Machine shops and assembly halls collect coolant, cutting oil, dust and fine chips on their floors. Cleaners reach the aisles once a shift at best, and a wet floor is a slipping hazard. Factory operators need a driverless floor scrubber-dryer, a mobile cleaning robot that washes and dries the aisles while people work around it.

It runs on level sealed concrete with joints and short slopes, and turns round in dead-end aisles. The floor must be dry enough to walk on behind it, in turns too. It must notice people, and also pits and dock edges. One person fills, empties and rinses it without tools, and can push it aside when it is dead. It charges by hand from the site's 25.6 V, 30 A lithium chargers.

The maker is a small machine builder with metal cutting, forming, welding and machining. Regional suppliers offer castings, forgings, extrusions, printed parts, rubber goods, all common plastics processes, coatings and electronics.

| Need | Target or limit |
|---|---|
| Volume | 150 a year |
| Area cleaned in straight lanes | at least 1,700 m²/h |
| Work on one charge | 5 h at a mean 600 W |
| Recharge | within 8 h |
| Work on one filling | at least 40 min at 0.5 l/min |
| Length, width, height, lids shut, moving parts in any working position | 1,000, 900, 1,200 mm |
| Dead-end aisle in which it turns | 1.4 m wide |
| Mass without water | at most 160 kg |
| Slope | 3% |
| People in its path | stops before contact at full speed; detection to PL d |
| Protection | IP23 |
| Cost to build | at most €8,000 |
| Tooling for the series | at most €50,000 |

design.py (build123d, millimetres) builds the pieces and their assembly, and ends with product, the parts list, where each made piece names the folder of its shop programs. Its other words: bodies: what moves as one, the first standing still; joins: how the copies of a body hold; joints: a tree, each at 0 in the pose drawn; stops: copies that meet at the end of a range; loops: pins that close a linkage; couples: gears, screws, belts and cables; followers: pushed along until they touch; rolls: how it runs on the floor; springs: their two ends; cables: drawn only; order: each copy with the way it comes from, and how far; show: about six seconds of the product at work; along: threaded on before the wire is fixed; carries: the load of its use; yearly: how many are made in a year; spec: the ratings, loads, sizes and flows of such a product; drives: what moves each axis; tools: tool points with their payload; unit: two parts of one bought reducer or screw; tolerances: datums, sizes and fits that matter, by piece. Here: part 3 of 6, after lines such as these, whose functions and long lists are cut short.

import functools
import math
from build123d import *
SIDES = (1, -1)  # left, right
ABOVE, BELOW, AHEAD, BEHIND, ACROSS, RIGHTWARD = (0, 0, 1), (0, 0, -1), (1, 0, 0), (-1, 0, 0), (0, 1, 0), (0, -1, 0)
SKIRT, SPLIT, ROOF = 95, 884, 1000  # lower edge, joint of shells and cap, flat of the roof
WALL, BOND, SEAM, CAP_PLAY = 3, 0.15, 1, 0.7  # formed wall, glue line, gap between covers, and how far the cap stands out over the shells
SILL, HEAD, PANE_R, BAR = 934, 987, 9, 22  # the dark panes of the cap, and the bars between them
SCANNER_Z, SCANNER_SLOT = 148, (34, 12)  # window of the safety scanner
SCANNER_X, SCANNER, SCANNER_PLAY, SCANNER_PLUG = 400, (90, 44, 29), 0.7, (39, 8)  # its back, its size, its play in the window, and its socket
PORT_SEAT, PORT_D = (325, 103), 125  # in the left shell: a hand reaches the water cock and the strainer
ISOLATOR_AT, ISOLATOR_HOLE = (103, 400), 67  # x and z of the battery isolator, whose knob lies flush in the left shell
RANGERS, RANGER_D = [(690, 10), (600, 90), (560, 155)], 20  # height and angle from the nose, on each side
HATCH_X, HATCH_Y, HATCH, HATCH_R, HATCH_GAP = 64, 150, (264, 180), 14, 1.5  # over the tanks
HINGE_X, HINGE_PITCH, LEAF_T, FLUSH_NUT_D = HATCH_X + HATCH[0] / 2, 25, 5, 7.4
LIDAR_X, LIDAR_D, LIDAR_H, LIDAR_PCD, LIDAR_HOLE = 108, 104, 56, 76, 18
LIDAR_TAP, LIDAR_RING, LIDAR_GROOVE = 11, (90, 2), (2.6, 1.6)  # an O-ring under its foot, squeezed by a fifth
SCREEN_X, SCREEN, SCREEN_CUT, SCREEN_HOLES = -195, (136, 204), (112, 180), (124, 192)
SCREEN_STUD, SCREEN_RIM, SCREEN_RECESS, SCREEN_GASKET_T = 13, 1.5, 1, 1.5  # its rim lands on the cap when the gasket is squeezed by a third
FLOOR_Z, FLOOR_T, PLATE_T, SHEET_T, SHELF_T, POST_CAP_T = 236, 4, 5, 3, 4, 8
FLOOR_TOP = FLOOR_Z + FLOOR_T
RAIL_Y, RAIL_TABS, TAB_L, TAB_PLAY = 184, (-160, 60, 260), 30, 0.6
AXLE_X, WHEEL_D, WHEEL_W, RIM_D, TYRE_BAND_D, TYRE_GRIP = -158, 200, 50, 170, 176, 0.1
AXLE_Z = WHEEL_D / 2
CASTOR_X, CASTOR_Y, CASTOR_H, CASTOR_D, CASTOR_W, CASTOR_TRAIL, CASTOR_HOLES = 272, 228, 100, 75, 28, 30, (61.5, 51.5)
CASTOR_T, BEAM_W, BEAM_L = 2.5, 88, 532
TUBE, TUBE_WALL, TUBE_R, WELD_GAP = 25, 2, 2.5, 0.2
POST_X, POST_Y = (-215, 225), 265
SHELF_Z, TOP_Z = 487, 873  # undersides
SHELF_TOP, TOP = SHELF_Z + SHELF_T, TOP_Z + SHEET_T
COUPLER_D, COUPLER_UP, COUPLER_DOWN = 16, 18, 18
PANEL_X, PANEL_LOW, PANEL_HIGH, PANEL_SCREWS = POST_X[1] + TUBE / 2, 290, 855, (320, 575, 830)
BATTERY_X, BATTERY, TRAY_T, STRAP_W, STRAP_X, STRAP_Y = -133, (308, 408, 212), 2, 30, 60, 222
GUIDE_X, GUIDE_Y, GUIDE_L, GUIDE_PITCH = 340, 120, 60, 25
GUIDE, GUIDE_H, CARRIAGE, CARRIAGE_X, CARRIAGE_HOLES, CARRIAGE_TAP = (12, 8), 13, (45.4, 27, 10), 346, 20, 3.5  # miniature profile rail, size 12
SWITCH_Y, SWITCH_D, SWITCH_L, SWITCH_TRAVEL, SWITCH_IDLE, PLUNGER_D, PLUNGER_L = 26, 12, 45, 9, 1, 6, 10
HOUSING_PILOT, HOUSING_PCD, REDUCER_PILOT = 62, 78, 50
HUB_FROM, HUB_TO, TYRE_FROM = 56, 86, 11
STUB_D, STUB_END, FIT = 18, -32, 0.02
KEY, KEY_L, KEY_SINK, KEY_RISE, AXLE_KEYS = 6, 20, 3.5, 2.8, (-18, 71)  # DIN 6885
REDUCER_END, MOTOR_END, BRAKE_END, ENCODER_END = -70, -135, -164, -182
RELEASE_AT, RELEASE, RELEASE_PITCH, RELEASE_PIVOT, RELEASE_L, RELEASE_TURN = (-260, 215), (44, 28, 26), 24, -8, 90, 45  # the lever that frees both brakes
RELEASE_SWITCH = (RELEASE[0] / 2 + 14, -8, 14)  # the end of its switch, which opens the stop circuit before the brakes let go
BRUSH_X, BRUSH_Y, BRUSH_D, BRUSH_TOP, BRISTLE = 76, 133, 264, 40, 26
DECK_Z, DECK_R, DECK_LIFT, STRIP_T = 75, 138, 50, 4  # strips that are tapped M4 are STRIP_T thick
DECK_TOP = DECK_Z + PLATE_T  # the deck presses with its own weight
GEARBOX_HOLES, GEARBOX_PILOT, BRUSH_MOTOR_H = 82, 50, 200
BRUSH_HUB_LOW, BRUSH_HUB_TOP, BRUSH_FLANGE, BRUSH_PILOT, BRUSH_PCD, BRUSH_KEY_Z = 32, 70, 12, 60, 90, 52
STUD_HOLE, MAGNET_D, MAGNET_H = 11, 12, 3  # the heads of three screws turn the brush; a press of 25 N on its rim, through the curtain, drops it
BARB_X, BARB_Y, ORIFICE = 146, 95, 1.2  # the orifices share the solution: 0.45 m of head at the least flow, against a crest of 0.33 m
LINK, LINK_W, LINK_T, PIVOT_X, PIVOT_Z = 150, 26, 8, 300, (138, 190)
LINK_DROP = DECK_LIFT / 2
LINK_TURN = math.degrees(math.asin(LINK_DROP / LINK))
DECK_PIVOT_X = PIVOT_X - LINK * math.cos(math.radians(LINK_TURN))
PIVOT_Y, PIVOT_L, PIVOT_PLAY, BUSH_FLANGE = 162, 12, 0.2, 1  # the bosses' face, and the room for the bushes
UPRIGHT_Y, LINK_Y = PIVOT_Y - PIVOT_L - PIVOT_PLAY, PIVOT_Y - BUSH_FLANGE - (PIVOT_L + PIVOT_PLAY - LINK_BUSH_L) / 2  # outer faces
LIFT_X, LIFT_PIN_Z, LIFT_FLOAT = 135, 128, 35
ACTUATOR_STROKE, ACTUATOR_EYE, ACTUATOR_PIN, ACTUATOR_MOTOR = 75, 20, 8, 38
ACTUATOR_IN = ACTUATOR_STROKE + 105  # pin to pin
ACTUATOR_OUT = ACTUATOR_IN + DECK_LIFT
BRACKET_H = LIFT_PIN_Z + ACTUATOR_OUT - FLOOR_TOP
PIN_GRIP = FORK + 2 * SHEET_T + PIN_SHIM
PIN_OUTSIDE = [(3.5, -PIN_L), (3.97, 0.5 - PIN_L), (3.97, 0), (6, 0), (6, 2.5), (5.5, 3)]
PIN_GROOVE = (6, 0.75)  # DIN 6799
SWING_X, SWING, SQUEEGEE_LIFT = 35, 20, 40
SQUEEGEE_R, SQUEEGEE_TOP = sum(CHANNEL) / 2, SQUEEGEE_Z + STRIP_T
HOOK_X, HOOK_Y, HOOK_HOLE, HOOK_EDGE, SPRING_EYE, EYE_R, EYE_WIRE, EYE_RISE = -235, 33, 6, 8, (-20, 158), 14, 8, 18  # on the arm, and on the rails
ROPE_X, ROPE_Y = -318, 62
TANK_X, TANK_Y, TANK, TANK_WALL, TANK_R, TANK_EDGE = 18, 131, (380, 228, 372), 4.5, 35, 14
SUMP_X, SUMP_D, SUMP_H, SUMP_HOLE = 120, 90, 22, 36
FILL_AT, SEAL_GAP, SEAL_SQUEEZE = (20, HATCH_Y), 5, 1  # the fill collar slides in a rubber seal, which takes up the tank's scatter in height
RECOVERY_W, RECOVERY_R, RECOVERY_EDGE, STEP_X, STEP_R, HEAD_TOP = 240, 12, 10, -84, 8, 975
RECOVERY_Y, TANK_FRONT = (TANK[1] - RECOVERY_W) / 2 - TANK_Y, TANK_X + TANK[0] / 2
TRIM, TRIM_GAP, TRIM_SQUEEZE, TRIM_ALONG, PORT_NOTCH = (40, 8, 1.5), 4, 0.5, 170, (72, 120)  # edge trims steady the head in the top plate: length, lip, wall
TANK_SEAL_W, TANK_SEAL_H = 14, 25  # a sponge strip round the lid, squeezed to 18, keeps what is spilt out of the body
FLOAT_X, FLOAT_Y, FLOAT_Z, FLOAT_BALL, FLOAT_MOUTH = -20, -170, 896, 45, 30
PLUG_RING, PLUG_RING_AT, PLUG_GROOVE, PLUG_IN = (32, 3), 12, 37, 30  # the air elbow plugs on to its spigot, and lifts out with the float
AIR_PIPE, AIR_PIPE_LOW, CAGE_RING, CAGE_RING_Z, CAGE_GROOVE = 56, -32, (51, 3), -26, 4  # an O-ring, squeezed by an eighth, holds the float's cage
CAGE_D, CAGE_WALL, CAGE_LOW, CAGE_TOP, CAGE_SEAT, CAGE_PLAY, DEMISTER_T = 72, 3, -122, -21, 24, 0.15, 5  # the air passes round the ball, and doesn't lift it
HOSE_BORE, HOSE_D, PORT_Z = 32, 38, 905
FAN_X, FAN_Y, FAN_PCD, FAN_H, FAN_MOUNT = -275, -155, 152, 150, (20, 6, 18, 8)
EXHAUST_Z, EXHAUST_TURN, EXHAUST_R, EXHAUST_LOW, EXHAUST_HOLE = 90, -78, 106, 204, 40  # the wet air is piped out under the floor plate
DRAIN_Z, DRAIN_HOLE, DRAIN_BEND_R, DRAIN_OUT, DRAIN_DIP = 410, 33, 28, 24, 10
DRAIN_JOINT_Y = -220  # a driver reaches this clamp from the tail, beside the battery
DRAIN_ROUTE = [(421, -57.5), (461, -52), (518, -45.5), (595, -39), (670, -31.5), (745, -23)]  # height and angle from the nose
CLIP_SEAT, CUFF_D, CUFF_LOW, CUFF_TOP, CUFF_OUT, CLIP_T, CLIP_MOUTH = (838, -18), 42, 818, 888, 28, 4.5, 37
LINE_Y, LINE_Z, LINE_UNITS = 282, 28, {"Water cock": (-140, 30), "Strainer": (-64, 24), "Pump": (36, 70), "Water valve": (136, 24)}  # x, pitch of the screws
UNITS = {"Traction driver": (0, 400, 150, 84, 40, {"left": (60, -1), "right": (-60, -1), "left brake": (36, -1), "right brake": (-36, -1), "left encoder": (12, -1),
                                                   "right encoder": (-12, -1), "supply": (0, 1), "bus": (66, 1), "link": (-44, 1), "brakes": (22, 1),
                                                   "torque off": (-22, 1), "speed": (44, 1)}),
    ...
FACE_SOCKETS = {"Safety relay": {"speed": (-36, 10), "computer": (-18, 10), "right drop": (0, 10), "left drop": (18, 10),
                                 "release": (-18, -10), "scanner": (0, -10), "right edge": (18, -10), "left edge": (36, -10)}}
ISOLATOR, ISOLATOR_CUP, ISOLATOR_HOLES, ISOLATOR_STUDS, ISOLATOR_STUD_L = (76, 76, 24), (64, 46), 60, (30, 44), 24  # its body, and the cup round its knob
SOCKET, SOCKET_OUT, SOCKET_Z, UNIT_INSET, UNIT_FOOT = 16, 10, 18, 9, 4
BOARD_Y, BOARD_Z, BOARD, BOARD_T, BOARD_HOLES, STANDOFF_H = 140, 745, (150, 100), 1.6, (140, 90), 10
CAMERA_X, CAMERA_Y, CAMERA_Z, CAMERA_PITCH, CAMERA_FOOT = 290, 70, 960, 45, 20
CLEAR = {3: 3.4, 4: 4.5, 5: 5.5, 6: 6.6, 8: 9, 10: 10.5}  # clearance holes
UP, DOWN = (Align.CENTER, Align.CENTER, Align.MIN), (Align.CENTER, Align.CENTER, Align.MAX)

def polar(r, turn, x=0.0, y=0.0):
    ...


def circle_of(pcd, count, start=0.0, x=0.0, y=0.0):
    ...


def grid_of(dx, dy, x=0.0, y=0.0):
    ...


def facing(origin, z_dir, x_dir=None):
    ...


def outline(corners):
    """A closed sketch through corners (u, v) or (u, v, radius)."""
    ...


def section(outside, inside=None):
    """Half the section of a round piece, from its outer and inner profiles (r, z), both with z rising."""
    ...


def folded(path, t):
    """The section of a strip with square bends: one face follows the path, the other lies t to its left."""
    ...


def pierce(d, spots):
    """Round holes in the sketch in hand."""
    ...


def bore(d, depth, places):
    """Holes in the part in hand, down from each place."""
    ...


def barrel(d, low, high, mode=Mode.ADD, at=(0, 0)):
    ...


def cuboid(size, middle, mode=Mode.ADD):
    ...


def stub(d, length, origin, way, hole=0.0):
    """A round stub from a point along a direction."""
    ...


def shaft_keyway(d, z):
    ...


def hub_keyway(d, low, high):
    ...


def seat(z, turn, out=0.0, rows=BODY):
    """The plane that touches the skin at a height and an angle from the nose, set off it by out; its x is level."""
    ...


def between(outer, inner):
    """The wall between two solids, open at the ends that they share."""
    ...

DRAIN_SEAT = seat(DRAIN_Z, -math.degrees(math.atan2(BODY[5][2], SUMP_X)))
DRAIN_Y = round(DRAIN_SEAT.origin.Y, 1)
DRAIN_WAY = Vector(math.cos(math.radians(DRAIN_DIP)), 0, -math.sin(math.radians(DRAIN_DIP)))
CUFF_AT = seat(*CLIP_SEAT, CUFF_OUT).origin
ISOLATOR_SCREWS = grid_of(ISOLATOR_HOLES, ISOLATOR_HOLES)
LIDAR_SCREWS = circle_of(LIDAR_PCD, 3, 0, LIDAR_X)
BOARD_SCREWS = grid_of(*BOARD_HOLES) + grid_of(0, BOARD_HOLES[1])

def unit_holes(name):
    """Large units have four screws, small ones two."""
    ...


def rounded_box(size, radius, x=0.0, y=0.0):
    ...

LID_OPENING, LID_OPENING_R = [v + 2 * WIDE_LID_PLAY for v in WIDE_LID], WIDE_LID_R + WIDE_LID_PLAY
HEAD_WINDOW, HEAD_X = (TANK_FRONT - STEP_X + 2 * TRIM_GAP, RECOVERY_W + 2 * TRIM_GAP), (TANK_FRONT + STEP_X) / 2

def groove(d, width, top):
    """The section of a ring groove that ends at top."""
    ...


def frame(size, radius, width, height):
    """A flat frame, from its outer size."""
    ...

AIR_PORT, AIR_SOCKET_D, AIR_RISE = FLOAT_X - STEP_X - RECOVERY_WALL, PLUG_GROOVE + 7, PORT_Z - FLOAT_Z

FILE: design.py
def make_air_elbow():
    r, root, low, high = AIR_PIPE / 2, CAGE_RING[0] / 2, CAGE_RING_Z - CAGE_GROOVE / 2, CAGE_RING_Z + CAGE_GROOVE / 2
    mouth, top, way = facing((-AIR_PORT, 0, AIR_RISE), BEHIND), AIR_RISE + AIR_SOCKET_D / 2 + 2, HOSE_BORE / 2 + CAGE_PLAY
    with BuildPart() as elbow:
        revolve(section([(r - 1.5, AIR_PIPE_LOW), (r, AIR_PIPE_LOW + 2.5), (r, low), (root, low), (root, high), (r, high), (r, top - 2), (r - 2, top)]), Axis.Z)
        stub(AIR_SOCKET_D, AIR_PORT, (0, 0, AIR_RISE), BEHIND)
        barrel(FLOAT_MOUTH, AIR_PIPE_LOW, 0, Mode.SUBTRACT)  # the float shuts this mouth
        barrel(AIR_PIPE - 10, AIR_PIPE_LOW + 4, top - 4, Mode.SUBTRACT)
        bore(2 * way, AIR_PORT, [mouth])
        bore(PLUG_GROOVE, CAGE_GROOVE, [mouth * Pos(0, 0, CAGE_GROOVE / 2 - PLUG_RING_AT)])
        with Locations(mouth):
            Cone(way, way + 1.5, 3, align=DOWN, mode=Mode.SUBTRACT)  # lead-in
    return elbow.part


DRAIN_CORNER, DRAIN_PIPE = Vector(0, -DRAIN_OUT, 0), DRAIN_OUT + DRAIN_JOINT_Y + 15 - DRAIN_Y


def make_drain_elbow():
    with BuildPart() as elbow:
        with Locations(facing(DRAIN_SEAT.z_dir * BOND, DRAIN_SEAT.z_dir)):
            Cylinder(27, 3, align=UP)
        with Locations(DRAIN_CORNER):
            Sphere(HOSE_D / 2)
        r = HOSE_BORE / 2
        tail = [(r, 0), (r, DRAIN_PIPE - 9), (r + 0.4, DRAIN_PIPE - 8), (r - 2, DRAIN_PIPE)]  # a cone that finds the rubber bend, and a barb behind its clamp
        revolve(facing(DRAIN_CORNER, ACROSS) * section(tail), Axis(DRAIN_CORNER, ACROSS))
        stub(1.05 * HOSE_BORE, 44, DRAIN_CORNER, DRAIN_WAY)  # stretches the hose
        with Locations(DRAIN_CORNER):
            Sphere(HOSE_BORE / 2 - 1, mode=Mode.SUBTRACT)
        bore(HOSE_BORE - 6, DRAIN_PIPE, [facing(DRAIN_CORNER + way * DRAIN_PIPE, way) for way in (Vector(ACROSS), DRAIN_WAY)])
    return elbow.part


def make_hose_clip():
    touch = seat(*CLIP_SEAT, BOND)
    back = Vector(touch.z_dir.X, touch.z_dir.Y, 0).normalized()
    with BuildPart() as clip:
        with BuildSketch(Plane((0, 0, -10), x_dir=back, z_dir=(0, 0, 1))):
            Circle(CUFF_D / 2 + CLIP_T)
            with Locations((-CUFF_OUT / 2 - 6, 0)):
                Rectangle(CUFF_OUT - 14, 18)
            pierce(CUFF_D, [(0, 0)])
            add(outline([(0, 0), (CUFF_D, -1.6 * CUFF_D), (CUFF_D, 1.6 * CUFF_D)]), mode=Mode.SUBTRACT)  # mouth, with its lead-in
            with Locations((CUFF_D / 2, 0)):
                Rectangle(CUFF_D, CLIP_MOUTH, mode=Mode.SUBTRACT)
        extrude(amount=20)
        with Locations(facing(touch.origin - CUFF_AT, touch.z_dir, touch.x_dir)):
            Box(44, 30, 3, align=UP)
    return clip.part


# ================================================================ bought parts
HEADS = {"ISO4762": {3: (5.5, 3, 2.5), 4: (7, 4, 3), 5: (8.5, 5, 4), 6: (10, 6, 5), 8: (13, 8, 6)},
         "ISO7380": {4: (7.6, 2.2, 2.5), 6: (10.5, 3.3, 4)}, "ISO10642": {4: (9, 2.5, 2.5)}}  # diameter, height, socket
NUTS = {4: (7, 3.2, 5), 5: (8, 4.7, 6.2), 6: (10, 5.2, 7), 8: (13, 6.8, 9.2), 10: (16, 8.4, 11.4)}  # across flats, hexagon's height, height with the nylon ring


def hexagon(af, low):
    with BuildSketch(Plane.XY.offset(low), mode=Mode.PRIVATE) as sketch:
        RegularPolygon(af / 2, 6, major_radius=False)
    return sketch.sketch


@functools.cache
def make_screw(standard, d, length):
    head, height, socket = HEADS[standard][d]
    shank = [(d / 2 - 0.1 * d, -length), (d / 2, 0.1 * d - length)]
    top = {"ISO4762": [(d / 2, 0), (head / 2, 0), (head / 2, 0.9 * height), (0.45 * head, height)],
           "ISO7380": [(d / 2, 0), (head / 2, 0), (head / 2, 0.15 * height), (0.43 * head, 0.5 * height), (0.22 * head, height)],
           "ISO10642": [(d / 2, -height), (head / 2, 0)]}[standard]
    with BuildPart() as screw:
        revolve(section(shank + top), Axis.Z)
        extrude(hexagon(socket, top[-1][1]), -0.55 * height, mode=Mode.SUBTRACT)
    return screw.part

@functools.cache
def make_nut(d, locking=True, thin=False):
    af, height, tall = NUTS[d]
    with BuildPart() as nut:
        extrude(hexagon(af, 0), d / 2 if thin else height)
        if locking:
            barrel(0.9 * af, height, tall)
        barrel(d, 0, tall, Mode.SUBTRACT)
    return nut.part


@functools.cache
def make_ring(hole, d, low, high):
    with BuildPart() as ring:
        barrel(d, low, high)
        barrel(hole, low, high, Mode.SUBTRACT)
    return ring.part


@functools.cache
def make_round(d, low, high):
    with BuildPart() as rod:
        barrel(d, low, high)
        chamfer(rod.edges().filter_by(GeomType.CIRCLE), 0.2)
    return rod.part


@functools.cache
def make_flanged(hole, d, length, flange, t):
    """A bush or clinch nut: its flange stands on z = 0."""
    with BuildPart() as bush:
        revolve(section([(d / 2, -length), (d / 2, 0), (flange / 2, 0), (flange / 2, t)], [(hole / 2, -length), (hole / 2, t)]), Axis.Z)
    return bush.part


def make_bush(d, length):
    return make_flanged(d + 0.02, d + 2, length - BUSH_FLANGE, d + 8, BUSH_FLANGE)


@functools.cache
def make_shoulder_screw(d, length, thread, tip, head, height):
    with BuildPart() as screw:
        revolve(section([(thread / 2, -tip), (thread / 2, 0), (d / 2 - 0.02, 0), (d / 2 - 0.02, length), (head / 2, length), (head / 2, length + height)]), Axis.Z)
        extrude(hexagon(d / 2, length + height), -0.6 * height, mode=Mode.SUBTRACT)
    return screw.part


def make_pin_clip():  # DIN 6799
    with BuildPart() as clip:
        add(make_ring(PIN_GROOVE[0], 12, 0, 0.7))
        cuboid((12, 5.2, 3), (6, 0, 0), Mode.SUBTRACT)
    return clip.part


EXTERNAL_CIRCLIP_T = 1.2  # ring thickness
EXTERNAL_CIRCLIP_LUG = 4  # height of the lugs, across the ring
EXTERNAL_CIRCLIP_B = 2.6  # ring's width opposite the gap
EXTERNAL_CIRCLIP_HOLE = 2  # plier holes
EXTERNAL_CIRCLIP_WIDE = 4  # width of a lug, along the ring
EXTERNAL_CIRCLIP_GROOVE = 19  # groove diameter
EXTERNAL_CIRCLIP_GAP = 3.6  # gap between the lugs, fitted


def make_external_circlip_ring():
    inner = EXTERNAL_CIRCLIP_GROOVE / 2  # it sits on the groove's floor
    across = EXTERNAL_CIRCLIP_GAP / 2 + EXTERNAL_CIRCLIP_WIDE / 2  # from the middle to a plier hole
    with BuildPart() as ring:
        with BuildSketch() as flat:
            with Locations((0, 0.2 * EXTERNAL_CIRCLIP_B)):
                Circle(inner + 0.8 * EXTERNAL_CIRCLIP_B)  # off centre: the ring thins towards its lugs
            with Locations((-across, -0.6 * inner), (across, -0.6 * inner)):
                Rectangle(EXTERNAL_CIRCLIP_WIDE, inner + EXTERNAL_CIRCLIP_LUG, align=(Align.CENTER, Align.MAX))
            Circle(inner + EXTERNAL_CIRCLIP_LUG, mode=Mode.INTERSECT)
            Circle(inner, mode=Mode.SUBTRACT)
            Rectangle(EXTERNAL_CIRCLIP_GAP, inner + 2 * EXTERNAL_CIRCLIP_LUG, align=(Align.CENTER, Align.MAX), mode=Mode.SUBTRACT)
            fillet(flat.vertices(), 0.15 * EXTERNAL_CIRCLIP_B)
            down = math.sqrt((inner + EXTERNAL_CIRCLIP_LUG - EXTERNAL_CIRCLIP_HOLE) ** 2 - across**2)
            with Locations((-across, -down), (across, -down)):
                Circle(EXTERNAL_CIRCLIP_HOLE / 2, mode=Mode.SUBTRACT)  # for the pliers
        extrude(amount=EXTERNAL_CIRCLIP_T)
    return ring.part


INTERNAL_CIRCLIP_T = 1.75  # ring thickness
INTERNAL_CIRCLIP_LUG = 6.4  # height of the lugs, across the ring
INTERNAL_CIRCLIP_B = 4.4  # ring's width opposite the gap
INTERNAL_CIRCLIP_HOLE = 2.5  # plier holes
INTERNAL_CIRCLIP_GROOVE = 49.5  # groove diameter
INTERNAL_CIRCLIP_GAP = 7.3  # gap between the lugs, fitted


def make_internal_circlip_ring():
    outer = INTERNAL_CIRCLIP_GROOVE / 2  # it presses on the groove's floor
    reach, across = outer - INTERNAL_CIRCLIP_LUG + INTERNAL_CIRCLIP_HOLE, INTERNAL_CIRCLIP_GAP / 2 + INTERNAL_CIRCLIP_HOLE  # a plier hole from the middle of the ring, and of the gap
    turn = math.asin(across / reach)
    with BuildPart() as ring:
        with BuildSketch() as flat:
            Circle(outer + INTERNAL_CIRCLIP_B)
            with Locations((0, -0.2 * INTERNAL_CIRCLIP_B)):
                Circle(outer - 0.8 * INTERNAL_CIRCLIP_B, mode=Mode.SUBTRACT)  # off centre: the ring thins towards its lugs
            with Locations(Location((0, 0, 0), (0, 0, math.degrees(turn)))):
                with Locations((-INTERNAL_CIRCLIP_GAP / 4, -outer)):
                    Rectangle(2 * INTERNAL_CIRCLIP_HOLE + INTERNAL_CIRCLIP_GAP / 2, 2 * INTERNAL_CIRCLIP_LUG)
            mirror(about=Plane.YZ)
            Circle(outer, mode=Mode.INTERSECT)
            Rectangle(INTERNAL_CIRCLIP_GAP, 2 * outer, align=(Align.CENTER, Align.MAX), mode=Mode.SUBTRACT)
            fillet(flat.vertices(), 0.2 * INTERNAL_CIRCLIP_B)
            with Locations(*[(side * across, -reach * math.cos(turn)) for side in (-1, 1)]):
                Circle(INTERNAL_CIRCLIP_HOLE / 2, mode=Mode.SUBTRACT)  # for the pliers
        extrude(amount=INTERNAL_CIRCLIP_T)
    return ring.part


@functools.cache
def make_grommet(d, t, barb=4):
    with BuildPart() as grommet:
        way, hole, lip = d / 2 - 4, d / 2, d / 2 + 4
        revolve(section([(hole + barb, -2), (hole + barb, 0), (hole, 0), (hole, t), (lip, t), (lip, t + 2)], [(way, -2), (way, t + 2)]), Axis.Z)
    return grommet.part


def make_o_ring(inside, cord):
    with BuildPart() as ring:
        Torus((inside + cord) / 2, cord / 2)
    return ring.part


def make_tank_seal(pipe):
    with BuildPart() as seal:
        way, hole, lip = pipe / 2 - SEAL_SQUEEZE, pipe / 2 + SEAL_GAP, pipe / 2 + SEAL_GAP + 3
        revolve(section([(hole + 0.8, -TANK_WALL - 2), (hole + 0.8, -TANK_WALL), (hole, -TANK_WALL), (hole, 0), (lip, 0), (lip, 2)],
                        [(way, -TANK_WALL - 2), (way, 0), (way + 2, 2)]), Axis.Z)
    return seal.part


def make_mouth_seal():  # the strip is drawn solid
    return frame([v + 2 * TANK_SEAL_W for v in LID_OPENING], LID_OPENING_R + TANK_SEAL_W, TANK_SEAL_W, TANK_SEAL_H)


def make_edge_trim():  # on an edge along y, of a plate that lies toward -x
    length, lip, wall = TRIM
    nose = TRIM_GAP + TRIM_SQUEEZE
    with BuildPart() as trim:
        extrude(Plane.XZ * outline([(-lip, -wall), (nose, -wall, 2.5), (nose, SHEET_T + wall, 2.5), (-lip, SHEET_T + wall)]), length / 2, both=True)
        cuboid((2 * lip, length, SHEET_T), (-lip, 0, SHEET_T / 2), Mode.SUBTRACT)
    return trim.part


def make_key():
    with BuildPart() as key:
        with BuildSketch():
            SlotOverall(KEY_L, KEY)
        extrude(amount=KEY)
    return key.part


def make_tyre():
    with BuildPart() as tyre:
        tread = [(TYRE_BAND_D / 2, TYRE_FROM), (WHEEL_D / 2, TYRE_FROM, 6), (WHEEL_D / 2, TYRE_FROM + WHEEL_W, 6), (TYRE_BAND_D / 2, TYRE_FROM + WHEEL_W)]
        revolve(Plane.XZ * outline(tread), Axis.Z)
    return tyre.part


def make_reducer_housing():
    with BuildPart() as housing:
        outside = [(42, REDUCER_END), (42, -22), (47, -20), (47, -PLATE_T), (REDUCER_PILOT / 2 - 0.02, -PLATE_T), (REDUCER_PILOT / 2 - 0.02, -2.8)]
        revolve(section(outside, [(10, REDUCER_END), (10, -62), (33, -62), (33, -40), (18, -40), (18, -2.8)]), Axis.Z)
        bore(6, 14, [(x, y, -PLATE_T) for x, y in circle_of(HOUSING_PCD, 4, 45)])
    return housing.part


def make_reducer_output():
    with BuildPart() as output:
        revolve(section([(32, -54), (32, -40.2), (17.95, -40.2), (17.95, -3)]), Axis.Z)
        barrel(12.4, -54, -43.8, Mode.SUBTRACT)  # the sun pinion runs here
        barrel(STUB_D, STUB_END - 2, 0, Mode.SUBTRACT)
        hub_keyway(STUB_D, STUB_END - 2, 0)
    return output.part


def make_drive_stator():
    with BuildPart() as stator:
        inside = [(6.05, MOTOR_END), (6.05, MOTOR_END + 8), (22.5, MOTOR_END + 8), (22.5, REDUCER_END - 8), (6.05, REDUCER_END - 8), (6.05, REDUCER_END)]
        revolve(section([(38, MOTOR_END), (40, MOTOR_END + 2), (40, REDUCER_END)], inside), Axis.Z)
        stub(SOCKET, 12, (38, 0, (MOTOR_END + REDUCER_END) / 2), (1, 0, 0))
    return stator.part


def make_drive_rotor():
    with BuildPart() as rotor:
        revolve(section([(4, ENCODER_END + 5), (4, MOTOR_END), (6, MOTOR_END), (6, MOTOR_END + 8.3), (22, MOTOR_END + 8.3), (22, REDUCER_END - 8.3),
                         (6, REDUCER_END - 8.3), (6, -44)]), Axis.Z)
    return rotor.part


def make_drive_brake():
    with BuildPart() as brake:
        revolve(section([(28, BRAKE_END), (28, MOTOR_END - 10), (24, MOTOR_END - 10), (24, MOTOR_END - 4), (28, MOTOR_END - 4), (28, MOTOR_END)],
                        [(4.1, BRAKE_END), (4.1, MOTOR_END - 0.5), (6.5, MOTOR_END - 0.5), (6.5, MOTOR_END)]), Axis.Z)
        stub(5, 20, (-26, 0, BRAKE_END + 9), (-1, 0, 0))  # takes the release cable
        stub(10, 12, (26, 0, BRAKE_END + 9), (1, 0, 0))
    return brake.part


def make_drive_encoder():
    with BuildPart() as encoder:
        barrel(44, ENCODER_END, BRAKE_END)
        barrel(8.2, ENCODER_END + 4, BRAKE_END, Mode.SUBTRACT)
        stub(10, 12, (20, 0, (ENCODER_END + BRAKE_END) / 2), (1, 0, 0))
    return encoder.part


def make_release_base():  # stands on z = 0; the cables leave at +x
    with BuildPart() as base:
        Box(*RELEASE, align=UP)
        fillet(base.edges().filter_by(Axis.Z), 3)
        barrel(8, RELEASE[2], RELEASE[2] + 7, at=(RELEASE_PIVOT, 0))
        barrel(14, RELEASE[2] + 7, RELEASE[2] + 9, at=(RELEASE_PIVOT, 0))
        stub(10, 16, RELEASE_SWITCH, BEHIND)
        bore(5, 14, [(x, y, 14) for x, y in grid_of(RELEASE_PITCH, 0)])
    return base.part


def make_release_lever():
    with BuildPart() as lever:
        with BuildSketch(Plane.XY.offset(RELEASE[2] + 0.1)):
            with Locations((RELEASE_PIVOT - RELEASE_L / 2 + 4, 0)):
                SlotCenterToCenter(RELEASE_L - 8, 18)
            pierce(8.1, [(RELEASE_PIVOT, 0)])
        extrude(amount=6.8)
    return lever.part


def make_guide_rail():  # its ball tracks are left out
    with BuildPart() as rail:
        Box(GUIDE_L, *GUIDE, align=UP)
        bore(4, GUIDE[1], [(k * GUIDE_PITCH, 0, GUIDE[1]) for k in (-1, 0, 1)])
    return rail.part


def make_guide_carriage():
    with BuildPart() as carriage:
        with Locations((0, 0, GUIDE_H)):
            Box(*CARRIAGE, align=DOWN)
        Box(CARRIAGE[0], GUIDE[0] + 0.1, GUIDE[1] + 0.05, align=UP, mode=Mode.SUBTRACT)
        bore(3, CARRIAGE_TAP, [(x, y, GUIDE_H) for x, y in grid_of(CARRIAGE_HOLES, CARRIAGE_HOLES)])
    return carriage.part


def make_switch_body():  # the plunger stands on z = 0
    with BuildPart() as body:
        barrel(SWITCH_D, -SWITCH_L, 0)
        barrel(PLUNGER_D + 0.1, -SWITCH_TRAVEL - 7, 0, Mode.SUBTRACT)
    return body.part


CASTOR_AXLE = (-CASTOR_TRAIL, 0, CASTOR_D / 2 - CASTOR_H)


def make_castor_plate():
    with BuildPart() as plate:
        with BuildSketch():
            RectangleRounded(77, 67, 6)
            pierce(8.2, grid_of(*CASTOR_HOLES))
        extrude(amount=-CASTOR_T)
        revolve(section([(7.5, -16), (7.5, -14.2), (5, -14.2), (5, -6.5), (23, -6.5), (18, -2.5)]), Axis.Z)  # king pin and upper race
    return plate.part


def make_castor_fork():
    with BuildPart() as fork:
        extrude(Plane.YZ * folded([(-16.2, -80), (-16.2, -14), (16.2, -14), (16.2, -80)], 2.5), 80, both=True)
        side = [(25, -11.5), (-25, -11.5), (CASTOR_AXLE[0] - 14, CASTOR_AXLE[2] - 11, 9), (CASTOR_AXLE[0] + 8, CASTOR_AXLE[2] - 11, 9), (25, -22)]
        extrude(Plane.XZ * outline(side), 30, both=True, mode=Mode.INTERSECT)
        barrel(50, -11.5, -6.6)
        barrel(10.2, -15, 0, Mode.SUBTRACT)
        stub(8, 38, (CASTOR_AXLE[0], -19, CASTOR_AXLE[2]), (0, 1, 0))
        for side in SIDES:
            stub(13, 2.5, (CASTOR_AXLE[0], side * 18.7, CASTOR_AXLE[2]), (0, side, 0))
    return fork.part


def make_castor_wheel():
    half = [(4.1, 16), (9, 16), (9, 10), (22, 10), (24, CASTOR_W / 2), (CASTOR_D / 2, CASTOR_W / 2, 6)]
    with BuildPart() as wheel:
        revolve(Plane.XZ * outline(half + [(c[0], -c[1], *c[2:]) for c in half[::-1]]), Axis.Z)
    return wheel.part


def make_brush_motor():
    with BuildPart() as motor:
        with BuildSketch():
            RectangleRounded(98, 98, 10)
        extrude(amount=10)
        revolve(section([(GEARBOX_PILOT / 2, -SHEET_T), (GEARBOX_PILOT / 2, 10), (44, 10), (44, 68), (39, 72), (39, BRUSH_MOTOR_H - 26), (40, BRUSH_MOTOR_H - 25),
                         (40, BRUSH_MOTOR_H - 4), (36, BRUSH_MOTOR_H)]), Axis.Z)
        barrel(SOCKET, BRUSH_MOTOR_H, BRUSH_MOTOR_H + 8)
        barrel(25.1, -SHEET_T, 40, Mode.SUBTRACT)
        bore(6, 10, [(x, y, 10) for x, y in grid_of(GEARBOX_HOLES, GEARBOX_HOLES)])
    return motor.part


def make_brush_shaft():
    with BuildPart() as shaft:
        revolve(section([((STUB_D - FIT) / 2, BRUSH_HUB_LOW + 1), ((STUB_D - FIT) / 2, BRUSH_HUB_TOP), (12.5, BRUSH_HUB_TOP), (12.5, DECK_TOP + 39.9)]), Axis.Z)
        extrude(shaft_keyway(STUB_D, BRUSH_KEY_Z), KEY, mode=Mode.SUBTRACT)
        barrel(6, BRUSH_HUB_LOW, BRUSH_HUB_LOW + 19, Mode.SUBTRACT)
    return shaft.part


def make_brush():
    with BuildPart() as brush:
        with BuildSketch(Plane.XY.offset(BRISTLE)):
            Circle(BRUSH_D / 2)
            pierce(BRUSH_PILOT, [(0, 0)])
            pierce(STUD_HOLE, circle_of(BRUSH_PCD, 3))
            pierce(22, circle_of(2 * math.hypot(BARB_X - BRUSH_X, BARB_Y - BRUSH_Y), 10))  # the solution falls through
        extrude(amount=BRUSH_TOP - BRISTLE)
        with BuildSketch():
            for pcd, start in ((BRUSH_D - 16, 0), (BRUSH_D - 52, 6)):
                with Locations(*circle_of(pcd, 30, start)):
                    Circle(7.5)  # tufts; under load they splay and close the gap between the brushes
        extrude(amount=BRISTLE)
    return brush.part


def make_actuator_housing():  # the rear pin is the origin, along y; the rod points to +z and the motor lies at -x
    with BuildPart() as housing:
        with BuildSketch(Plane.XY.offset(14)):
            with Locations((-ACTUATOR_MOTOR / 2, 0)):
                SlotCenterToCenter(ACTUATOR_MOTOR, 44)
        extrude(amount=30)
        fillet(housing.edges().group_by(Axis.Z)[0] + housing.edges().group_by(Axis.Z)[-1], 2.5)
        extrude(Plane.XZ * outline([(-10, 14), (-10, -10, 9.5), (10, -10, 9.5), (10, 14)]), ACTUATOR_EYE / 2, both=True)
        barrel(34, 44, ACTUATOR_IN - 17)
        barrel(34, 44, 102, at=(-ACTUATOR_MOTOR, 0))
        barrel(10, 2, 14, at=(-ACTUATOR_MOTOR, 0))  # gland
        barrel(ACTUATOR_EYE + 0.2, 30, ACTUATOR_OUT, Mode.SUBTRACT)
        bore(ACTUATOR_PIN + 0.1, ACTUATOR_EYE, [facing((0, ACTUATOR_EYE / 2, 0), (0, 1, 0))])
    return housing.part


def make_actuator_rod():
    with BuildPart() as rod:
        barrel(ACTUATOR_EYE, 30 + DECK_LIFT, ACTUATOR_OUT + 10)
        chamfer(rod.edges().group_by(Axis.Z)[-1], 2)
        bore(ACTUATOR_PIN + 0.1, 2 * ACTUATOR_EYE, [facing((0, ACTUATOR_EYE, ACTUATOR_OUT), (0, 1, 0))])
    return rod.part


def make_actuator_pin():
    with BuildPart() as pin:
        revolve(section(PIN_OUTSIDE), Axis.Z)
        revolve(groove(*PIN_GROOVE, -PIN_GRIP), Axis.Z, mode=Mode.SUBTRACT)
    return pin.part


ROD_END_L, ROD_END_THREAD = 36, 16


def make_rod_end():  # the ball's bore runs along y, the shank points to -z
    with BuildPart() as body:
        Cylinder(11, 9, rotation=(90, 0, 0))
        revolve(section([(6.25, -ROD_END_L), (6.25, -16), (4.4, -9)]), Axis.Z)
        extrude(hexagon(14, -ROD_END_L), 5)
        Sphere(8, mode=Mode.SUBTRACT)
        barrel(8, -ROD_END_L, ROD_END_THREAD - ROD_END_L, Mode.SUBTRACT)
    return body.part


def make_rod_end_ball():
    with BuildPart() as ball:
        Sphere(7.94)
        Box(20, PIVOT_L, 20, mode=Mode.INTERSECT)
        Cylinder(4.02, PIVOT_L, rotation=(90, 0, 0), mode=Mode.SUBTRACT)
    return ball.part


def make_hose_barb():
    with BuildPart() as barb:
        revolve(section([(5, -8), (5, 5), (4, 5), (4, 15), (4.5, 15), (3.7, 25)]), Axis.Z)
        extrude(hexagon(14, 0), 5)
        barrel(5.5, -5, 25, Mode.SUBTRACT)
        barrel(ORIFICE, -8, -5, Mode.SUBTRACT)
    return barb.part


def make_buffer(size, d, stud, depth):
    with BuildPart() as buffer:
        barrel(size, 0, size)
        barrel(d, -stud, 0)
        barrel(d, size - depth, size, Mode.SUBTRACT)
    return buffer.part


def make_star_knob():
    with BuildPart() as knob:
        with BuildSketch(Plane.XY.offset(10)):
            Circle(16)
            pierce(11, circle_of(36, 7))
        extrude(amount=11)
        barrel(12, 0, 10)
        barrel(6, -16, 0)
    return knob.part


def make_eye_bolt():
    with BuildPart() as bolt:
        barrel(6, -13, 0)
        barrel(20, 0, 6)
        with Locations((0, 0, EYE_RISE)):
            Torus(EYE_R, EYE_WIRE / 2, rotation=(90, 0, 0))
    return bolt.part


BATTERY_PORTS = {name: (BATTERY[0] / 2 + 14, y, z) for name, y, z in (("plus", 60, 180), ("minus", 0, 180), ("charge", 60, 136))}
FUSED_PORTS, TERMINAL_FUSE_L = [BATTERY_PORTS["plus"], BATTERY_PORTS["charge"]], 22


def make_battery():
    with BuildPart() as battery:
        Box(*BATTERY, align=UP)
        fillet(battery.edges().filter_by(Axis.Z), 10)
        chamfer(battery.edges().group_by(Axis.Z)[-1], 3)
        for x, y, z in BATTERY_PORTS.values():
            cuboid((14, 36, 18), (x - 7, y, z))  # covered M8 terminals
        bore(8, 12, [facing(at, AHEAD) for at in FUSED_PORTS])
    return battery.part


def make_terminal_fuse():
    with BuildPart() as fuse:
        Box(30, 18, TERMINAL_FUSE_L, align=UP)
        fillet(fuse.edges().filter_by(Axis.Z), 3)
        barrel(8, -10, 0)
    return fuse.part


KNOB_D = ISOLATOR_CUP[0] - 8


def make_isolator():  # its four covered M8 studs point to -z
    with BuildPart() as body:
        Box(*ISOLATOR, align=UP)
        fillet(body.edges().filter_by(Axis.Z), 6)
        barrel(ISOLATOR_CUP[0], ISOLATOR[2], ISOLATOR_CUP[1])
        chamfer(body.edges().group_by(Axis.Z)[-1], 1)
        barrel(KNOB_D + 2, ISOLATOR[2], ISOLATOR_CUP[1], Mode.SUBTRACT)
        revolve(section([(10.05, 8), (10.05, 12.2), (6.05, 12.2), (6.05, ISOLATOR[2])]), Axis.Z, mode=Mode.SUBTRACT)  # keeps the knob's stem in
        for at in grid_of(*ISOLATOR_STUDS):
            barrel(16, -ISOLATOR_STUD_L, 0, at=at)
        bore(8, ISOLATOR[2] - UNIT_FOOT, [(u, v, ISOLATOR[2]) for u, v in ISOLATOR_SCREWS])
        bore(CLEAR[4], UNIT_FOOT, [(u, v, UNIT_FOOT) for u, v in ISOLATOR_SCREWS])
    return body.part


def make_isolator_knob():
    low = ISOLATOR[2] + 0.1
    with BuildPart() as knob:
        revolve(section([(10, 8.1), (10, 12.1), (6, 12.1), (6, low), (KNOB_D / 2, low), (KNOB_D / 2, low + 3)]), Axis.Z)
        with BuildSketch(Plane.XY.offset(low)):
            SlotOverall(KNOB_D - 4, 12, rotation=90)
        extrude(amount=ISOLATOR_CUP[1] - low)
        fillet(knob.edges().group_by(Axis.Z)[-1], 2)
    return knob.part


FAN_SOCKET, FAN_OUTLET, EXHAUST_WAY = (0, 57, 25), EXHAUST_R - DRAIN_BEND_R, Vector(*polar(1, EXHAUST_TURN))


def make_fan():
    with BuildPart() as fan:
        with BuildSketch():
            Circle(48)
            with PolarLocations(FAN_PCD / 2 - 20, 3, 60):
                SlotCenterToCenter(40, 20)
            pierce(CLEAR[6], circle_of(FAN_PCD, 3, 60))
        extrude(amount=3)
        revolve(section([(45, 3), (45, 60), (64, 66), (64, 116), (56, 124), (HOSE_BORE / 2, 126), (HOSE_BORE / 2, FAN_H)]), Axis.Z)
        stub(SOCKET, 14, (0, FAN_SOCKET[1] - 14, FAN_SOCKET[2]), (0, 1, 0))
        stub(HOSE_BORE, FAN_OUTLET, (0, 0, EXHAUST_Z), EXHAUST_WAY)
        barrel(HOSE_BORE - 5, 80, FAN_H, Mode.SUBTRACT)
        bore(HOSE_BORE - 5, FAN_OUTLET, [facing(EXHAUST_WAY * FAN_OUTLET + Vector(0, 0, EXHAUST_Z), EXHAUST_WAY)])
    return fan.part


def make_silencer():
    with BuildPart() as silencer:
        barrel(46, 0, 44)
        barrel(HOSE_BORE - 1, 0, 36, Mode.SUBTRACT)
    return silencer.part


LINE_PORT = {"Water cock": 34, "Strainer": 34, "Pump": 52, "Water valve": 34}
LINE_SOCKET_Z = 76
VALVE_OUTLETS = [(-10, -36, LINE_Z), (10, -36, LINE_Z)]


def make_line_unit(name):
    pitch, port = LINE_UNITS[name][1], LINE_PORT[name]
    with BuildPart() as unit:
        Box(pitch + 18, 40, 42, align=UP)
        fillet(unit.edges().filter_by(Axis.Z), 5)
        barrel(38 if name == "Strainer" else 30, 42, LINE_SOCKET_Z - 8)  # bowl, motor or coil
        barrel(10, 42, LINE_SOCKET_Z)
        stub(9, port, (0, 0, LINE_Z), (-1, 0, 0), 5.5)
        for x, y, z in VALVE_OUTLETS if name == "Water valve" else ():
            stub(9, -y, (x, 0, z), (0, -1, 0), 5.5)
        if name == "Water valve":
            bore(8, 30, [facing((15, 0, LINE_Z), (1, 0, 0))])
        else:
            stub(9, port, (0, 0, LINE_Z), (1, 0, 0), 5.5)
        bore(4, 10, [(x, y, 10) for x, y in grid_of(pitch, 0)])
    return unit.part


COCK_INLET = 58


def make_water_cock():  # the tank's hose comes from above; the water goes on forward, or down to the floor
    pitch = LINE_UNITS["Water cock"][1]
    with BuildPart() as cock:
        Box(pitch + 18, 40, 42, align=UP)
        fillet(cock.edges().filter_by(Axis.Z), 5)
        stub(9, COCK_INLET + 16, (0, 0, -16), ABOVE, 5.5)
        stub(9, LINE_PORT["Water cock"], (0, 0, LINE_Z), AHEAD, 5.5)
        bore(8.1, 10, [facing((0, 20, LINE_Z), ACROSS)])
        bore(12.1, 3.2, [facing((0, 13.2, LINE_Z), ACROSS)])  # keeps the stem in
        bore(4, 10, [(x, y, 10) for x, y in grid_of(pitch, 0)])
    return cock.part


def make_cock_handle():
    with BuildPart() as handle:
        stub(8, 14, (0, 10.1, LINE_Z), ACROSS)
        stub(12, 3, (0, 10.1, LINE_Z), ACROSS)
        extrude(Plane.XZ.offset(-22) * outline(rounded_box((10, 30), 4, 0, LINE_Z + 7)), 10, dir=ACROSS)
    return handle.part


def make_port_plug():
    r = PORT_D / 2
    with BuildPart() as plug:
        revolve(Plane.XZ * outline([(0, 0), (r - 3, 0), (r - 3, -8), (r, -8), (r + 2, -5), (r, -5), (r, 0), (r + 6, 0), (r + 5, 2), (0, 2)]), Axis.Z)
    return plug.part


DRAIN_BEND_TOP, DRAIN_BEND_END = SHELF_TOP - SUMP_H - 6, DRAIN_JOINT_Y - 12


def hose(path, d, hole):
    outer, inner = [Solid.sweep(Face(Wire.make_circle(size / 2, Plane(path @ 0, z_dir=path % 0))), path) for size in (d, hole)]
    with BuildPart() as tube:
        add(between(outer, inner))
    return tube.part


def make_drain_bend():
    with BuildLine() as path:
        FilletPolyline((0, 0, DRAIN_BEND_TOP - DRAIN_Z), (0, 0, 0), (0, DRAIN_BEND_END + TANK_Y, 0), radius=DRAIN_BEND_R)
    return hose(path.wire(), HOSE_BORE + 8, HOSE_BORE)


def make_exhaust_bend():
    with BuildLine() as path:
        FilletPolyline((-DRAIN_BEND_R - 12, 0, 0), (0, 0, 0), (0, 0, -DRAIN_BEND_R - 20), radius=DRAIN_BEND_R)
    return hose(path.wire(), HOSE_BORE + 8, HOSE_BORE)


def make_hose_clamp(d):
    with BuildPart() as clamp:
        barrel(d + 1.6, -4.5, 4.5)
        stub(9, 22, (d / 2 + 4.6, -11, 0), ACROSS)
        barrel(d, -4.5, 4.5, Mode.SUBTRACT)
    return clamp.part


DRAIN_ELBOW = Vector(SUMP_X, DRAIN_Y, DRAIN_Z)


def make_drain_hose():  # its corrugation is left smooth
    start = DRAIN_ELBOW + DRAIN_CORNER
    cuff = Vector(CUFF_AT.X, CUFF_AT.Y, CUFF_LOW)
    with BuildLine() as path:
        Line(start + DRAIN_WAY * 18, start + DRAIN_WAY * 46)
        Spline(start + DRAIN_WAY * 46, *[seat(z, turn, CUFF_OUT).origin for z, turn in DRAIN_ROUTE], cuff, tangents=[DRAIN_WAY, (0, 0, 1)], tangent_scalars=[1, 1])
    return hose(path.wire(), HOSE_D, HOSE_BORE)


def make_drain_cuff():
    top = CUFF_TOP - CUFF_LOW
    with BuildPart() as cuff:
        outside = [(HOSE_D / 2, 0), (CUFF_D / 2, 4), (CUFF_D / 2, 31), (CUFF_D / 2 + 2, 31), (CUFF_D / 2 + 2, 36), (CUFF_D / 2, 36), (CUFF_D / 2, top),
                   (CUFF_D / 2 + 2, top), (CUFF_D / 2 + 2, top + 10), (CUFF_D / 2 - 4, top + 16)]
        revolve(section(outside), Axis.Z)
        barrel(HOSE_BORE, 0, top - 10, Mode.SUBTRACT)  # plugged at the top
    return cuff.part


def make_float_ball():
    with BuildPart() as ball:
        Sphere(FLOAT_BALL / 2)
    return ball.part


def make_unit(name):
    _, _, width, height, depth, sockets = UNITS[name]
    with BuildPart() as unit:
        Box(width, height, depth, align=UP)
        fillet(unit.edges().filter_by(Axis.Z), 4)
        if name == "Computer" or name.endswith("driver"):
            with Locations((0, 0, depth)):
                with GridLocations(8, 0, int(width / 8) - 1, 1):
                    Box(4.5, height, 16, mode=Mode.SUBTRACT)  # fins
        for along, edge in sockets.values():
            cuboid((SOCKET, SOCKET_OUT, SOCKET), (along, edge * (height + SOCKET_OUT) / 2, SOCKET_Z))
        for u, v in FACE_SOCKETS.get(name, {}).values():
            cuboid((SOCKET, SOCKET, SOCKET_OUT), (u, v, depth + SOCKET_OUT / 2))
        bore(10, depth - UNIT_FOOT, [(u, v, depth) for u, v in unit_holes(name)])
        bore(CLEAR[4], UNIT_FOOT, [(u, v, UNIT_FOOT) for u, v in unit_holes(name)])
    return unit.part


def make_sensor_nut(d, af):
    with BuildPart() as nut:
        extrude(hexagon(af, 0), 4)
        barrel(d, 0, 4, Mode.SUBTRACT)
    return nut.part


def make_coupler():
    with BuildPart() as coupler:
        revolve(section([(6, -COUPLER_DOWN), (6, -12), (COUPLER_D / 2, -12), (COUPLER_D / 2, 0), (6, 0), (6, COUPLER_UP)]), Axis.Z)
        extrude(hexagon(19, 0), 4)
    return coupler.part


RANGER_L = 23


def make_ranger():
    with BuildPart() as ranger:
        revolve(section([(RANGER_D / 2, -RANGER_L), (RANGER_D / 2, 0.05), (RANGER_D / 2 + 2, 0.05), (RANGER_D / 2 + 1.2, 1.2), (7.5, 1.2), (7.5, 0.8)]), Axis.Z)
    return ranger.part


def make_obstacle_scanner():  # its back is z = 0
    with BuildPart() as scanner:
        Box(*SCANNER, align=UP)
        fillet(scanner.edges().filter_by(Axis.Z), 4)
        with BuildSketch(Plane.XY.offset(SCANNER[2])):
            SlotOverall(*[v - 2 * SCANNER_PLAY for v in SCANNER_SLOT])
        extrude(amount=WALL + 1.5)
        chamfer(scanner.edges().group_by(Axis.Z)[-1], 0.5)
        stub(8, SCANNER_PLUG[1], (SCANNER_PLUG[0], 0, 0), BELOW)
        bore(4, 9, [(u, v, 9) for u, v in grid_of(CAMERA_PITCH, 0)])
    return scanner.part


def make_camera():
    with BuildPart() as camera:
        with BuildSketch():
            SlotOverall(90, 25)
        extrude(amount=25)
        bore(10, 1, [(u, 0, 25) for u in (-30, 0, 30)])
        bore(4, 9, [(u, v, 9) for u, v in grid_of(CAMERA_PITCH, 0)])
        stub(8, 8, (0, -12, 12), (0, -1, 0))
    return camera.part


def make_lidar():
    with BuildPart() as base:
        revolve(section([(LIDAR_D / 2, 0), (LIDAR_D / 2, 14), (LIDAR_D / 2 - 2, 16), (LIDAR_D / 2 - 8, 16), (LIDAR_D / 2 - 8, LIDAR_H - 10),
                         (LIDAR_D / 2 - 3, LIDAR_H - 10), (LIDAR_D / 2 - 3, LIDAR_H - 4), (LIDAR_D / 2 - 9, LIDAR_H)]), Axis.Z)
        barrel(14, -12, 0)
        bore(4, LIDAR_TAP, [(x - LIDAR_X, y, LIDAR_TAP) for x, y in LIDAR_SCREWS])
        with BuildSketch():
            Circle((sum(LIDAR_RING) + LIDAR_GROOVE[0]) / 2)
            pierce(sum(LIDAR_RING) - LIDAR_GROOVE[0], [(0, 0)])
        extrude(amount=LIDAR_GROOVE[1], mode=Mode.SUBTRACT)
    return base.part


def make_screen():
    with BuildPart() as screen:
        with BuildSketch():
            RectangleRounded(*SCREEN, 8)
        extrude(amount=3)
        extrude(outline(rounded_box([v - 2 * SCREEN_RIM for v in SCREEN], 8 - SCREEN_RIM)), SCREEN_RECESS, mode=Mode.SUBTRACT)
        extrude(Plane.XY.offset(-26) * outline(rounded_box([v - 1 for v in SCREEN_CUT], PANE_R)), 26 + SCREEN_RECESS)
        for at in grid_of(*SCREEN_HOLES):
            barrel(4, -SCREEN_STUD, SCREEN_RECESS, at=at)
        cuboid((94, 156, 1), (0, 0, 3), Mode.SUBTRACT)
        barrel(12, -34, -26, at=(0, 60))
    return screen.part


@functools.cache
def make_panel_body(d, collar_h, pocket=0):
    with BuildPart() as body:
        revolve(section([(d / 2, -16), (d / 2, 0), (d / 2 + 3.75, 0), (d / 2 + 3.75, collar_h - 1), (d / 2 + 2.75, collar_h)]), Axis.Z)
        if pocket:
            bore(18.3, pocket, [(0, 0, collar_h)])
    return body.part


def make_socket_cap():
    with BuildPart() as cap:
        revolve(Plane.XZ * outline([(15.75, 0.5), (17.5, 0.5), (17.5, 8.5, 2), (0, 8.5), (0, 6), (15.75, 6)]), Axis.Z)
    return cap.part


def make_stop_head():
    with BuildPart() as head:
        revolve(Plane.XZ * outline([(0, 10.2), (9, 10.2), (9, 22), (20, 22, 1.5), (20, 39, 8), (0, 39)]), Axis.Z)
    return head.part


RESET_TRAVEL = 4


def make_reset_head():
    with BuildPart() as head:
        barrel(18, RESET_TRAVEL + 1, 9)
        chamfer(head.edges().group_by(Axis.Z)[-1], 0.5)
    return head.part


def make_switch_key():
    with BuildPart() as key:
        extrude(Plane.YZ * outline([(-4, 9), (4, 9), (4, 18), (12, 20, 4), (12, 36, 6), (-12, 36, 6), (-12, 20, 4), (-4, 18)]), 1, both=True)
    return key.part


CONTACTS_DEEP = 47


def make_contacts():
    with BuildPart() as contacts:
        cuboid((29.5, 29.5, 9), (0, 0, -17.5))
        barrel(22, -16, -13, Mode.SUBTRACT)
        cuboid((20, 38, CONTACTS_DEEP - 22), (0, 0, -11 - CONTACTS_DEEP / 2))
    return contacts.part


HINGE_PIN_Z = 5.5


@functools.cache
def make_hinge_leaf(side):
    """The fixed leaf (1, at +x) carries the pin; the moving one (-1) the friction barrel."""
    with BuildPart() as leaf:
        cuboid((14.2, 40, 5), (side * 12.9, 0, 2.5))
        for y, length in [(-15, 10), (15, 10)] if side > 0 else [(0, 19.6)]:
            cuboid((6, length, 5), (side * 3, y, 2.5))
            stub(2 * HINGE_PIN_Z, length, (0, y - length / 2, HINGE_PIN_Z), (0, 1, 0))
        with Locations(facing((0, 0, HINGE_PIN_Z), (0, 1, 0))):
            Cylinder(2.5 if side > 0 else 2.52, 30, mode=Mode.ADD if side > 0 else Mode.SUBTRACT)
        with Locations(*[(x, y, 5) for x, y in grid_of(0, HINGE_PITCH, side * HINGE_PITCH / 2)]):
            CounterSinkHole(2.15, 4.5, counter_sink_angle=90)
    return leaf.part


CLIP_BASE, CLIP_WAY = 20, 15


def make_cable_clip():  # sticks on z = 0; the cables run along x
    with BuildPart() as clip:
        Box(CLIP_BASE, CLIP_BASE, 1, align=UP)
        extrude(Plane.YZ * folded([(-CLIP_WAY / 2, 0.5), (-CLIP_WAY / 2, CLIP_WAY), (CLIP_WAY / 2, CLIP_WAY), (CLIP_WAY / 2, 3)], 1.2), 4, both=True)
    return clip.part


def make_controller_board():
    with BuildPart() as board:
        with BuildSketch():
            Rectangle(*BOARD)
            pierce(3.2, BOARD_SCREWS)
        extrude(amount=BOARD_T)
    return board.part

# cable clips: the piece that they stick on, the way that its face looks, and for each its place and the way that the cables run
CABLE_CLIPS = {
    "Electrics panel-1": {AHEAD: [(240.5, -161, 642.5, ACROSS), (240.5, 105, 346, ABOVE), (240.5, 137, 637.5, ACROSS), (240.5, 161, 460, ACROSS),
                                  (240.5, 182, 630, ACROSS), (240.5, 23, 640, ACROSS), (240.5, 244, 463, ABOVE), (240.5, 244, 641, ABOVE),
                                  (240.5, 79, 670, ACROSS), (240.5, 150, 830, ACROSS)],
                          BEHIND: [(237.5, -86, 373, ACROSS), (237.5, 221, 381, ACROSS)]},
    "Floor plate-1": {ABOVE: [(-157, -286, 240, AHEAD), (-164, -250, 240, AHEAD), (16, -250, 240, AHEAD), (180, -178, 240, ACROSS),
                              (21, -286, 240, AHEAD), (225, 41, 240, ACROSS), (290, 66, 240, ACROSS), (317.5, 84, 240, ACROSS),
                              (341, -50, 240, ACROSS), (341, 84, 240, ACROSS)],
                      BELOW: [(108, -27.5, 236, AHEAD), (164, 27.5, 236, AHEAD), (19, 83.5, 236, AHEAD)]},
    "Post-2": {RIGHTWARD: [(-215, -277.5, 383, ABOVE), (-215, -277.5, 501, ABOVE), (-215, -277.5, 680, ABOVE)]},
    "Post-3": {ACROSS: [(225, 277.5, 679, ABOVE)]},
    "Rail-1": {RIGHTWARD: [(-101, 184, 190, ABOVE)]},
    "Rail-2": {ACROSS: [(-101, -184, 190, ABOVE), (-221, -184, 130, ABOVE), (0, -184, 225.5, AHEAD), (200, -184, 225.5, AHEAD)]},
    "Roof plate-1": {BELOW: [(-40, 47, 993, AHEAD), (108, 47, 993, AHEAD)]},
    "Tank shelf-1": {ABOVE: [(-184, 226, 491, ACROSS), (-217, -178.5, 491, AHEAD), (-240, 100, 491, AHEAD), (-64, -267.5, 491, AHEAD),
                             (100, 254, 491, AHEAD)],
                     BELOW: [(-255, -72, 487, ACROSS), (-255, 129, 487, ACROSS), (179, -40, 487, ACROSS), (179, 40, 487, ACROSS),
                             (195, -90, 487, ACROSS), (195, 90, 487, ACROSS)]},
    "Top plate-1": {BELOW: [(-180, -282, 873, AHEAD), (-10, -282, 873, AHEAD), (140, -282, 873, AHEAD), (258, -150, 873, ACROSS),
                            (258, 20, 873, ACROSS), (320, 45, 873, ACROSS)],
                    ABOVE: [(335, 20, 876, ACROSS)]},
}


# ================================================================ where each copy stands; left ones come first
HOME, FLIP = Location(), Rot(180, 0, 0)


def on(frames, *places):
    return [frame * place for frame in frames for place in places]


def over(points, z):
    return [Pos(x, y, z) for x, y in points]


def under(points, z):
    return [Pos(x, y, z) * FLIP for x, y in points]


def rise(*heights):
    return [Pos(0, 0, z) for z in heights]


def standing(x, y, z, t):
    """A plate of thickness t on each side, with its middle at y."""
    return [facing((x, side * y + t / 2, z), (0, -1, 0), (1, 0, 0)) for side in SIDES]


def crosswise(points, y, way=1):
    """Places (x, z) on each side, facing outboard (1) or inboard (-1)."""
    return [facing((x, side * y, z), (0, side * way, 0), (1, 0, 0)) for side in SIDES for x, z in points]


def key_place(d, z):
    return facing((d / 2 - KEY_SINK, 0, z), (1, 0, 0), (0, 0, 1))


DRIVES = crosswise([(AXLE_X, AXLE_Z)], RAIL_Y + PLATE_T)
CASTORS = over(grid_of(0, 2 * CASTOR_Y, CASTOR_X), CASTOR_H)
DECK, SWIVEL = Pos(BRUSH_X, 0, 0), Pos(SWING_X, 0, 0)
SPINDLES = over(grid_of(0, 2 * BRUSH_Y, BRUSH_X), 0)
BARBS = over(grid_of(0, 2 * BARB_Y, BARB_X), DECK_TOP)
FRAME_PIVOTS, DECK_PIVOTS = [(PIVOT_X, z) for z in PIVOT_Z], [(DECK_PIVOT_X, z - LINK_DROP) for z in PIVOT_Z]
UPPER_RODS = [Location((PIVOT_X, side * (UPRIGHT_Y + PIVOT_L / 2), PIVOT_Z[1]), (0, -LINK_TURN, 0)) for side in SIDES]
ROD_L = 106
FORWARD, REARWARD = Rot(0, 90, 0), Rot(0, -90, 0)
ROD_ENDS = on(UPPER_RODS, FORWARD, Pos(-LINK, 0, 0) * REARWARD)
ACTUATORS = [facing((LIFT_X, 0, FLOOR_TOP + BRACKET_H), (0, 0, -1), (-1, 0, 0)), facing((ROPE_X, ROPE_Y, SHELF_TOP + BRACKET_H), (0, 0, -1), (0, -1, 0))]
CLEVISES = on([ACTUATORS[0], ACTUATORS[0] * Pos(0, 0, ACTUATOR_OUT), ACTUATORS[1] * Rot(0, 0, 180)], Rot(90, 0, 0))
BRACKET_FEET = [Pos(LIFT_X, 0, FLOOR_TOP), Location((ROPE_X, ROPE_Y, SHELF_TOP), (0, 0, 90))]
PANEL = facing((PANEL_X, 0, 0), (1, 0, 0), (0, 1, 0))
BOARD_PLACE = PANEL * Pos(BOARD_Y, BOARD_Z, STANDOFF_H)
BATTERY_PLACE = Pos(BATTERY_X, 0, FLOOR_TOP + TRAY_T)
FAN_PLACE = Pos(FAN_X, FAN_Y, SHELF_TOP + FAN_MOUNT[0])
NOZZLE_PLACE = SWIVEL * Pos(-SQUEEGEE_R, 0, SQUEEGEE_TOP)
FLOAT_PLACE = Pos(FLOAT_X, FLOAT_Y, FLOAT_Z)
AIR_SPIGOT_PLACE = facing((STEP_X, FLOAT_Y, PORT_Z), AHEAD)
TRIM_PLACES = [*[Location((HEAD_X - end * HEAD_WINDOW[0] / 2, RECOVERY_Y + side * TRIM_ALONG / 2, TOP_Z), (0, 0, 90 - 90 * end)) for end in SIDES for side in SIDES],
               *[Location((0, RECOVERY_Y + side * HEAD_WINDOW[1] / 2, TOP_Z), (0, 0, -90 * side)) for side in SIDES]]
ISOLATOR_PLACE = crosswise([ISOLATOR_AT], POST_Y + TUBE / 2 + STRIP_T)[0]
SUMPS = over(grid_of(0, 2 * TANK_Y, SUMP_X), SHELF_TOP - SUMP_H)
HINGES = over(grid_of(0, 2 * HATCH_Y, HINGE_X), ROOF)
